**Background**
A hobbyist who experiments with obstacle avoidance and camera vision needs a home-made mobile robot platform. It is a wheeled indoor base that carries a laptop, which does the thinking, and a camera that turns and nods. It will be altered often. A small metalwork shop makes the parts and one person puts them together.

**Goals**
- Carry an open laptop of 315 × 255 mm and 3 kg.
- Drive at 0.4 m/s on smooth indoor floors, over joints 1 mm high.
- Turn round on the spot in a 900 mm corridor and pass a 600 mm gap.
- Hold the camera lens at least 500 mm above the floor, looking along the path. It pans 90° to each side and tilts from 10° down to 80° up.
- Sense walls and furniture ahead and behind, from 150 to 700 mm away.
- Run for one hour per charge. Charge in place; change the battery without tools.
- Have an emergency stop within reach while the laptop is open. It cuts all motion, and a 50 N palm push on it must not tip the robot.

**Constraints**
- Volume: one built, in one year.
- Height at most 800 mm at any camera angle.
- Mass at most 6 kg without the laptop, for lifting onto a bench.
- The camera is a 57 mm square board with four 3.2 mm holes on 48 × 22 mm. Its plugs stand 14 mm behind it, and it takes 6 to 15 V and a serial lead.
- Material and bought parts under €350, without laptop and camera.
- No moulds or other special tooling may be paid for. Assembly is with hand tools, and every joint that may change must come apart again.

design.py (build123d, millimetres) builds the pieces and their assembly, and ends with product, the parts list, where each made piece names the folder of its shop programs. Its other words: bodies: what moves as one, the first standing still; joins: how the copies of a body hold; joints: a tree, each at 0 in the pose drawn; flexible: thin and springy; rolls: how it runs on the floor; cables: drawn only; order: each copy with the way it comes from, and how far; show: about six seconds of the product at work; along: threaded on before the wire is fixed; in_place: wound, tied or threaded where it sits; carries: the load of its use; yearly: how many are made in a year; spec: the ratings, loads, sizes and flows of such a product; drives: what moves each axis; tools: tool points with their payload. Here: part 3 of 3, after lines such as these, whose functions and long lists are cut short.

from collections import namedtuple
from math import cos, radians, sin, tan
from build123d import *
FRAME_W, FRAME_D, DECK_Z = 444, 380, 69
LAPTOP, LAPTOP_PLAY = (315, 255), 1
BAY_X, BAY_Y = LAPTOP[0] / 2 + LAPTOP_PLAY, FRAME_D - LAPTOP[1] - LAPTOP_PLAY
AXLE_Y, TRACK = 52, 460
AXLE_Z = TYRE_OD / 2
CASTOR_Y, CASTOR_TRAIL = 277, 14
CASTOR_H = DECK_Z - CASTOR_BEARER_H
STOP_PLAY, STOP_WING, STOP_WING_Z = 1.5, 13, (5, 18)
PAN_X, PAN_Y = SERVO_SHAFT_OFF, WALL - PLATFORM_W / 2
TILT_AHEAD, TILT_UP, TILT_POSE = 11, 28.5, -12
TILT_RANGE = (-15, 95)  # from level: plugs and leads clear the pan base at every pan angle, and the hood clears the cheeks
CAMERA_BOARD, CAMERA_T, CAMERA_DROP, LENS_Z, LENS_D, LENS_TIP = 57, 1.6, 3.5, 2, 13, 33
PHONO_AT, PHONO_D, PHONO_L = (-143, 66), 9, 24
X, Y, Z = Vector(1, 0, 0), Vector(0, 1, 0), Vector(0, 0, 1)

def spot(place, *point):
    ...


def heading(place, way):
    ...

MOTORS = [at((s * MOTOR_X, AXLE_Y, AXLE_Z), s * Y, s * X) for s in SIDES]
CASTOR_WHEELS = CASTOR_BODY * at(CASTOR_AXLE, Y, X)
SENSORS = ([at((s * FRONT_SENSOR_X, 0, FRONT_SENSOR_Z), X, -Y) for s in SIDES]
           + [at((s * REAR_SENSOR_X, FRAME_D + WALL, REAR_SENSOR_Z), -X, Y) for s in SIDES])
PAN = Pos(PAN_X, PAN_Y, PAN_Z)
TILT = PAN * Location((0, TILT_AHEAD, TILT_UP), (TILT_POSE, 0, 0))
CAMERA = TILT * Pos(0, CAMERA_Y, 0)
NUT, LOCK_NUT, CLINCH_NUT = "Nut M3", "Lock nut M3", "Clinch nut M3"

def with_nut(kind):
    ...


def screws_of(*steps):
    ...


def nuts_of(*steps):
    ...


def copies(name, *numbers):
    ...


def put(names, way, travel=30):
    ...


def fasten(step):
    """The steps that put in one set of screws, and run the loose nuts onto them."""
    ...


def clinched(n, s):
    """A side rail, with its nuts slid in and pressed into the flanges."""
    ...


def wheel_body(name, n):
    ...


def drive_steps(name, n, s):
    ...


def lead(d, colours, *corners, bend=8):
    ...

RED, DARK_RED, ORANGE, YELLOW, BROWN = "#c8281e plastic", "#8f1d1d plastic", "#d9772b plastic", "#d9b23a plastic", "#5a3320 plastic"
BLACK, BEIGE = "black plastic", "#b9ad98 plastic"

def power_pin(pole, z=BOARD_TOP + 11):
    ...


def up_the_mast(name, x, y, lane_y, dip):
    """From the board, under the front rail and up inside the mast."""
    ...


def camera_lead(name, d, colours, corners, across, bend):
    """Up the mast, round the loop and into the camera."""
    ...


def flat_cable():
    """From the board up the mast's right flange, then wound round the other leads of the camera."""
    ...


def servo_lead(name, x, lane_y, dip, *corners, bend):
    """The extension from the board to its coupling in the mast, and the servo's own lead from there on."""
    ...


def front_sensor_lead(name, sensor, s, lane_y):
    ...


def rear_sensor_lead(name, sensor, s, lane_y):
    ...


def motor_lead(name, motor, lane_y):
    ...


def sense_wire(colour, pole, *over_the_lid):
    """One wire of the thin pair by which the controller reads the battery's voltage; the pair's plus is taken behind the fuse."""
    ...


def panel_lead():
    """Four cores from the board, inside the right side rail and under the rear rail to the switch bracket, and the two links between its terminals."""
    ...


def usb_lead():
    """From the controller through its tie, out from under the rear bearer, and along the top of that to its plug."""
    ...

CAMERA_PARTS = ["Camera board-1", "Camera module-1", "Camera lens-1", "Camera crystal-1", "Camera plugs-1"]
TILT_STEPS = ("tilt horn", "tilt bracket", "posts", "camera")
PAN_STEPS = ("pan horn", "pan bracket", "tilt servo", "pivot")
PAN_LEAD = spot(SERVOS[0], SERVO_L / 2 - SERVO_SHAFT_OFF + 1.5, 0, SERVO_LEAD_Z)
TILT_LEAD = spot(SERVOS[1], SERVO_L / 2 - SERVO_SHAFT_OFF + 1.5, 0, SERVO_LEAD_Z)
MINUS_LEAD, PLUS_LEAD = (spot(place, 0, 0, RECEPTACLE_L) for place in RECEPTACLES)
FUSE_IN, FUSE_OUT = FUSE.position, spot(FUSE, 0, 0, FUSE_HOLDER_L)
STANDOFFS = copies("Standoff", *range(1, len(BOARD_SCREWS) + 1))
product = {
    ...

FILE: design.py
    "bodies": {
        "frame": ["Front rail-1"],
        "right wheel": wheel_body("right", 1),
        "left wheel": wheel_body("left", 2),
        "castor": ["Castor body-1"],
        "castor wheels": ["Castor wheels-1", *copies("Castor tread", 1, 2)],
        "pan": ["Servo output-1", "Servo horn-1", "Pan bracket-1", "Servo case-2", "Pivot bush-1", *screws_of(*PAN_STEPS), *nuts_of(*PAN_STEPS)],
        "tilt": ["Servo output-2", "Servo horn-2", "Tilt bracket-1", "Hood-1", *copies("Camera post", 1, 2, 3, 4), *CAMERA_PARTS,
                 *screws_of(*TILT_STEPS), *nuts_of(*TILT_STEPS)],
    },
    "joins": [
        *[[f"Tyre-{n}", f"Wheel-{n}", "press"] for n in (1, 2)],  # the ring holds by its own stretch
        *[[standoff, "Front bearer-1", "press"] for standoff in STANDOFFS],
        *[[f"{CLINCH_NUT}-{k}", f"Side rail-{1 if bolt.at[0] > 0 else 2}", "press"] for k, bolt in enumerate(with_nut(CLINCH_NUT), 1)],
        *[[stop, "Rear bearer-1", "glue"] for stop in copies("Corner stop", 1, 2)],
        ["Stay sleeve-1", "Mast stay-1", "press"],  # shrunk on
        ["Battery pad-1", "Battery ledge-1", "glue"],
        ["Battery-1", "Front bearer-1", "rests"], ["Battery-1", "Battery pad-1", "rests"],
        *[[blade, "Battery-1", "press"] for blade in copies("Battery blade", 1, 2)],  # the battery's maker pots them in the lid
        ["Minus receptacle-1", "Battery blade-1", "clamp"], ["Plus receptacle-1", "Battery blade-2", "clamp"],
        ["Battery strap-1", "Battery-1", "tie"], ["Battery strap-1", "Front bearer-1", "tie"], ["Battery strap-1", "Battery ledge-1", "tie"],
        ["Fuse tie-1", "Fuse holder-1", "tie"], ["Fuse tie-1", "Battery stop-1", "tie"],
        *[[tie, "Front rail-1", "tie"] for tie in copies("Rail tie", 1, 2, 3)],
        *[[tie, "Mast-1", "tie"] for tie in copies("Mast tie", 1, 2, 3)],
        *[[f"Side tie-{n}", f"Side rail-{(n + 1) // 2}", "tie"] for n in (1, 2, 3, 4)],  # cable ties latch in their own heads
        ["Tie mount-1", "Rear rail-1", "glue"], ["Tie mount-2", "Rear bearer-1", "glue"], ["Tie mount-3", "Rear rail-1", "glue"],
        *[[f"Lead tie-{n}", f"Tie mount-{n + 1}", "tie"] for n in (1, 2)],
        *[[tread, "Castor wheels-1", "press"] for tread in copies("Castor tread", 1, 2)],  # the castor's maker moulds them on
        ["Camera module-1", "Camera board-1", "solder"],  # only its header is soldered
        ["Camera lens-1", "Camera module-1", "glue"],  # the camera's maker also screws its holder on
        ["Camera crystal-1", "Camera board-1", "solder"], ["Camera plugs-1", "Camera board-1", "solder"],
        ["Video plug-1", "Front bearer-1", "rests"], ["USB plug-1", "Rear bearer-1", "rests"],
    ],
    "joints": [
        {"name": "right wheel", "type": "hinge", "on": "frame", "moves": "right wheel", "at": [TRACK / 2, AXLE_Y, AXLE_Z], "axis": [1, 0, 0]},
        {"name": "left wheel", "type": "hinge", "on": "frame", "moves": "left wheel", "at": [-TRACK / 2, AXLE_Y, AXLE_Z], "axis": [1, 0, 0]},
        {"name": "castor swivel", "type": "hinge", "on": "frame", "moves": "castor", "at": [0, CASTOR_Y, CASTOR_H - 15], "axis": [0, 0, 1]},
        {"name": "castor wheels", "type": "hinge", "on": "castor", "moves": "castor wheels", "at": list(CASTOR_WHEELS.position), "axis": [1, 0, 0]},
        {"name": "pan", "type": "hinge", "on": "frame", "moves": "pan", "at": list(PAN.position), "axis": [0, 0, 1], "range": [-90, 90]},
        {"name": "tilt", "type": "hinge", "on": "pan", "moves": "tilt", "at": list(TILT.position), "axis": [1, 0, 0], "range": [a - TILT_POSE for a in TILT_RANGE]},
    ],
    # The steppers' ratings are what they give in eighth steps, with their drivers set to 1.2 A peak.
    # The controller ramps them at 0.5 m/s2, and steps only while the laptop sends commands. The floor is smooth: the castor climbs 1.5 mm
    "drives": [
        {"joint": "right wheel", "by": ["Stepper stator-1", "Stepper rotor-1"], "rated": 0.25, "peak": 0.31, "speed": 720},
        {"joint": "left wheel", "by": ["Stepper stator-2", "Stepper rotor-2"], "rated": 0.25, "peak": 0.31, "speed": 720},
        {"joint": "pan", "by": ["Servo case-1", "Servo output-1"], "rated": 0.15, "peak": 0.35, "speed": 300},
        {"joint": "tilt", "by": ["Servo case-2", "Servo output-2"], "rated": 0.15, "peak": 0.35, "speed": 300},
    ],
    "rolls": {"along": [0, 1, 0], "wheels": [["right wheel", "Tyre-1"], ["left wheel", "Tyre-2"], ["castor wheels", "Castor tread-1", "Castor tread-2"]]},
    "tools": [{"on": "Castor bearer-1", "at": [0, BAY_Y + LAPTOP[1] / 2, DECK_Z], "payload_kg": 3},
              {"on": "Camera lens-1", "at": list(spot(CAMERA, 0, LENS_TIP, LENS_Z)), "payload_kg": 0}],
    "carries": [{"on": ["Rear bearer-1", "Castor bearer-1", "Rear rail-1"], "newtons": 30}],  # the laptop

    # Rails, all from the 12 V 7 Ah battery through the 5 A in-line fuse behind its plus blade:
    #   12 V unswitched: the charge socket (2 A at most) and the thin pair that reads the battery's voltage.
    #   12 V behind the main switch, 0.4 A: the camera (supply lead), the 5 V 1 A converter for the sensors, and the controller module,
    #     through a diode that keeps the laptop's USB off this rail.
    #   5 V sensors, 0.15 A: four distance sensors on analogue inputs (three-core leads).
    #   12 V behind the stop button, 3.3 A: two A4988 drivers at 1.2 A a phase (four-core leads to the steppers) and the servo converter.
    #   5 V servo, 3 A: pan and tilt servo (three-core leads with extensions, on headers of 2.54; their potentiometers are inside).
    # One four-core lead of 0.75 mm2 serves main switch, stop button and charge socket; its soldered ends are sleeved.
    #   At its plug: 1 red, unswitched; 2 orange, behind the main switch; 3 yellow, behind the stop button; 4 black, minus.
    # The stop button cuts all four drives, and the controller senses it. There are no brakes, encoders or fans.
    # The camera talks over its flat cable; USB and video leads end in plugs for the laptop.
    "cables": [
        *lead(2.4, [RED], PLUS_LEAD, PLUS_LEAD - X * 19, (10, FUSE_IN.Y, 164), (9, FUSE_IN.Y, 91), FUSE_IN - Z * 12, FUSE_IN, bend=8),
        *lead(2.4, [RED], FUSE_OUT, FUSE_OUT + Z * 22, (15, 68, 192), (55, 58, 180), (84, 49, 162), (103, 46, 120), power_pin(1, 76), power_pin(1), bend=40),
        *lead(2.4, [BLACK], MINUS_LEAD, MINUS_LEAD - X * 13, (18, 38, 192), (52, 46, 185), (82, 52, 162), (100, 50, 120), power_pin(-1, 76), power_pin(-1), bend=40),
        *sense_wire(BEIGE, 1, FUSE_OUT + X * 1.8, FUSE_OUT + Vector(1.8, 0, 26), (34, 66, 176)),
        *sense_wire(BROWN, -1, MINUS_LEAD, MINUS_LEAD - X * 7, (23, 49, 176)),
        *panel_lead(),
        *motor_lead("right motor", MOTORS[0], 11), *motor_lead("left motor", MOTORS[1], 12.5),
        *front_sensor_lead("front right", SENSORS[0], 1, 8.5), *front_sensor_lead("front left", SENSORS[1], -1, 9),
        *rear_sensor_lead("rear right", SENSORS[2], 1, 6), *rear_sensor_lead("rear left", SENSORS[3], -1, 6.5),
        *camera_lead("supply", 1.7, [BLACK, DARK_RED], [*up_the_mast("camera supply", -1.3, -10.4, 20, 46), (-1.3, -10.4, 482), (-9, -20, 500)], 2, bend=12),
        *flat_cable(),
        *camera_lead("video", 4, ["black rubber"], [(*PHONO_AT, DECK_Z + PHONO_D / 2), (-188, 66, 74), (-186, 102, 92), (-112, 100, 73), (-112, 75, 73), (-180, 75, 75), (-176, 96, 96),
                     (-104, 82, 80), (-100, 42, 76), (-78, 30, 56), (-22, 2, 41), (2.4, -9.8, 46), (2.4, -9.8, 482), (-8, -23, 503)], -1.9, bend=16),
        *servo_lead("pan", 0.2, 17, 48, (0, -16, 491), (-12, -15, 491), (-12, 6, 490), (-10, 6, 515), (6, -1, 516), (28.5, -1, 516), (28.5, PAN_Y, PAN_LEAD.Z), PAN_LEAD, bend=5),
        *servo_lead("tilt", 3, 14, 49.5, (0, -16, 488), (-15, -15, 488), (-15, 8.5, 487), (-13, 8.5, 518), (6, 1.5, 520), (27, 1.5, 520),
                    (27, -27, 512), (-11, -31, 516), (-20, -50, 540), ("pan", (-10, -57, 558)), ("pan", (-1, -53, 570)), ("pan", (20, -38, 566)), ("pan", (20, 16, 566)),
                    ("pan", (TILT_LEAD.X, 16, TILT_LEAD.Z)), ("pan", TILT_LEAD), bend=8),
        *usb_lead(),
    ],
    "order": [
        {"put": ["Front rail-1"]},
        clinched(1, 1), clinched(2, -1), put("@side rail 1", -Z), put("@side rail 2", -Z), *fasten("front rail"),
        put("Castor bearer-1", Z), *fasten("castor bearer"),
        put("Rear rail-1", Z), *fasten("rear rail"),
        {"group": "bearer", "steps": [{"put": ["Front bearer-1"]}, put(STANDOFFS, Z, 20)]},
        put("@bearer", Z), put("Rear bearer-1", Z), *fasten("bearers"),
        put("Battery stop-1", Z), *fasten("battery stop"),
        put(["Hoop upright-1", "Left hoop upright-1"], Z), *fasten("uprights"),
        put("Battery lip-1", Z), *fasten("lip"), put("Battery ledge-1", -Z), *fasten("ledge"),
        put("Castor block-1", Y), put(["Castor plate-1", "Castor body-1", "Castor wheels-1", *copies("Castor tread", 1, 2)], -Z), *fasten("castor"),
        *drive_steps("right", 1, 1), *drive_steps("left", 2, -1),
        put(copies("Sensor plate", 1, 2), Y),
        *[put([f"Distance sensor-{n}", f"Sensor plug-{n}"], heading(place, Z)) for n, place in enumerate(SENSORS, 1)], *fasten("sensors"),
        put("Mast-1", -Y), *fasten("mast"),
        put("Hoop bar-1", Z), *fasten("hoop bar"),
        {"group": "switches", "steps": [{"put": ["Switch bracket-1"]}, put("Main switch-1", -Z, 60), put("Main switch nut-1", Z),
                                        put(["Stop button-1", "Charge socket-1"], Z, 40), put(["Stop button nut-1", "Charge socket nut-1"], -Z, 50)]},
        put("@switches", Y), *fasten("switch bracket"),
        {"group": "stay", "steps": [{"put": ["Mast stay-1"]}, put("Stay sleeve-1", Y, 110)]},
        put("@stay", Z), *fasten("stay"),
        put(screws_of("stay on hoop"), Z), {"put": nuts_of("stay on hoop"), "path": [[0, 0, -20], [0, 40, 0]]},
        put("Controller board-1", -Z), *fasten("board"),
        put(["Battery pad-1", *copies("Corner stop", 1, 2)], Z),
        put("Cleat-1", -X), *fasten("cleat"), put("Crosspiece-1", -Y), *fasten("crosspiece"),
        put("Platform-1", Z), *fasten("platform"),
        {"group": "pan base", "steps": [{"put": ["Pan base-1"]}, put(["Servo case-1", "Servo output-1"], -Z, 45), *fasten("pan servo")]},
        put("@pan base", Z), *fasten("pan base"),
        put("Servo horn-1", Z), *fasten("pan horn"), put("Pan bracket-1", Z), *fasten("pan bracket"),
        {"put": ["Servo case-2", "Servo output-2"], "path": [[-16, 0, 0], [0, 0, 40]]}, *fasten("tilt servo"),
        put("Servo horn-2", X),
        {"group": "camera", "steps": [{"put": ["Tilt bracket-1"]}, put("Hood-1", heading(TILT, Z)), put(copies("Camera post", 1, 2, 3, 4), heading(TILT, Y), 70), *fasten("posts"),
                                      put(CAMERA_PARTS, heading(TILT, Y), 70), *fasten("camera")]},
        {"put": ["@camera"], "from": list(heading(TILT, Y)), "travel": 60},
        *fasten("tilt horn"), *fasten("tilt bracket"), put("Pivot bush-1", -X), *fasten("pivot"),
        put(copies("Servo extension", 1, 2), -Y),
        put(["Tie mount-1", "Fuse holder-1"], Z, 20), put(copies("Tie mount", 2, 3), -Z),
        {"put": [*copies("Rail tie", 1, 2, 3), *copies("Mast tie", 1, 2, 3), *copies("Side tie", 1, 2, 3, 4), *copies("Lead tie", 1, 2), "Fuse tie-1"], "in_place": "tied"},
        put(["Video plug-1", "USB plug-1"], Z),
        {"put": ["Battery-1", *copies("Battery blade", 1, 2)], "path": [[0, 0, STOP_WING_Z[1] + 2], [200, 0, 0]]},
        {"put": ["Battery strap-1"], "in_place": "threaded"},
        put(["Minus receptacle-1", "Plus receptacle-1"], -X, 12),
    ],
    "show": [
        {"move": {"tilt": 12, "pan": 85}, "seconds": 1},
        {"move": {"roll": 400, "pan": -85}, "seconds": 2},
        {"move": {"pan": 0, "tilt": 80}, "seconds": 1},
        {"move": {"tilt": -3}, "seconds": 0.8},
        {"move": {"roll": 0, "tilt": 0, "castor swivel": 180}, "seconds": 1.8},
    ],
    "spec": {"grams": 4800, "size": [510, None, 612], "volts": 12, "mates": [["Motor bracket-1", "NEMA 17"], ["Motor bracket-2", "NEMA 17"]],
             "loads": [{"on": "Stop button-1", "newtons": 50, "way": [0, 0, -1]}]},  # a palm
}
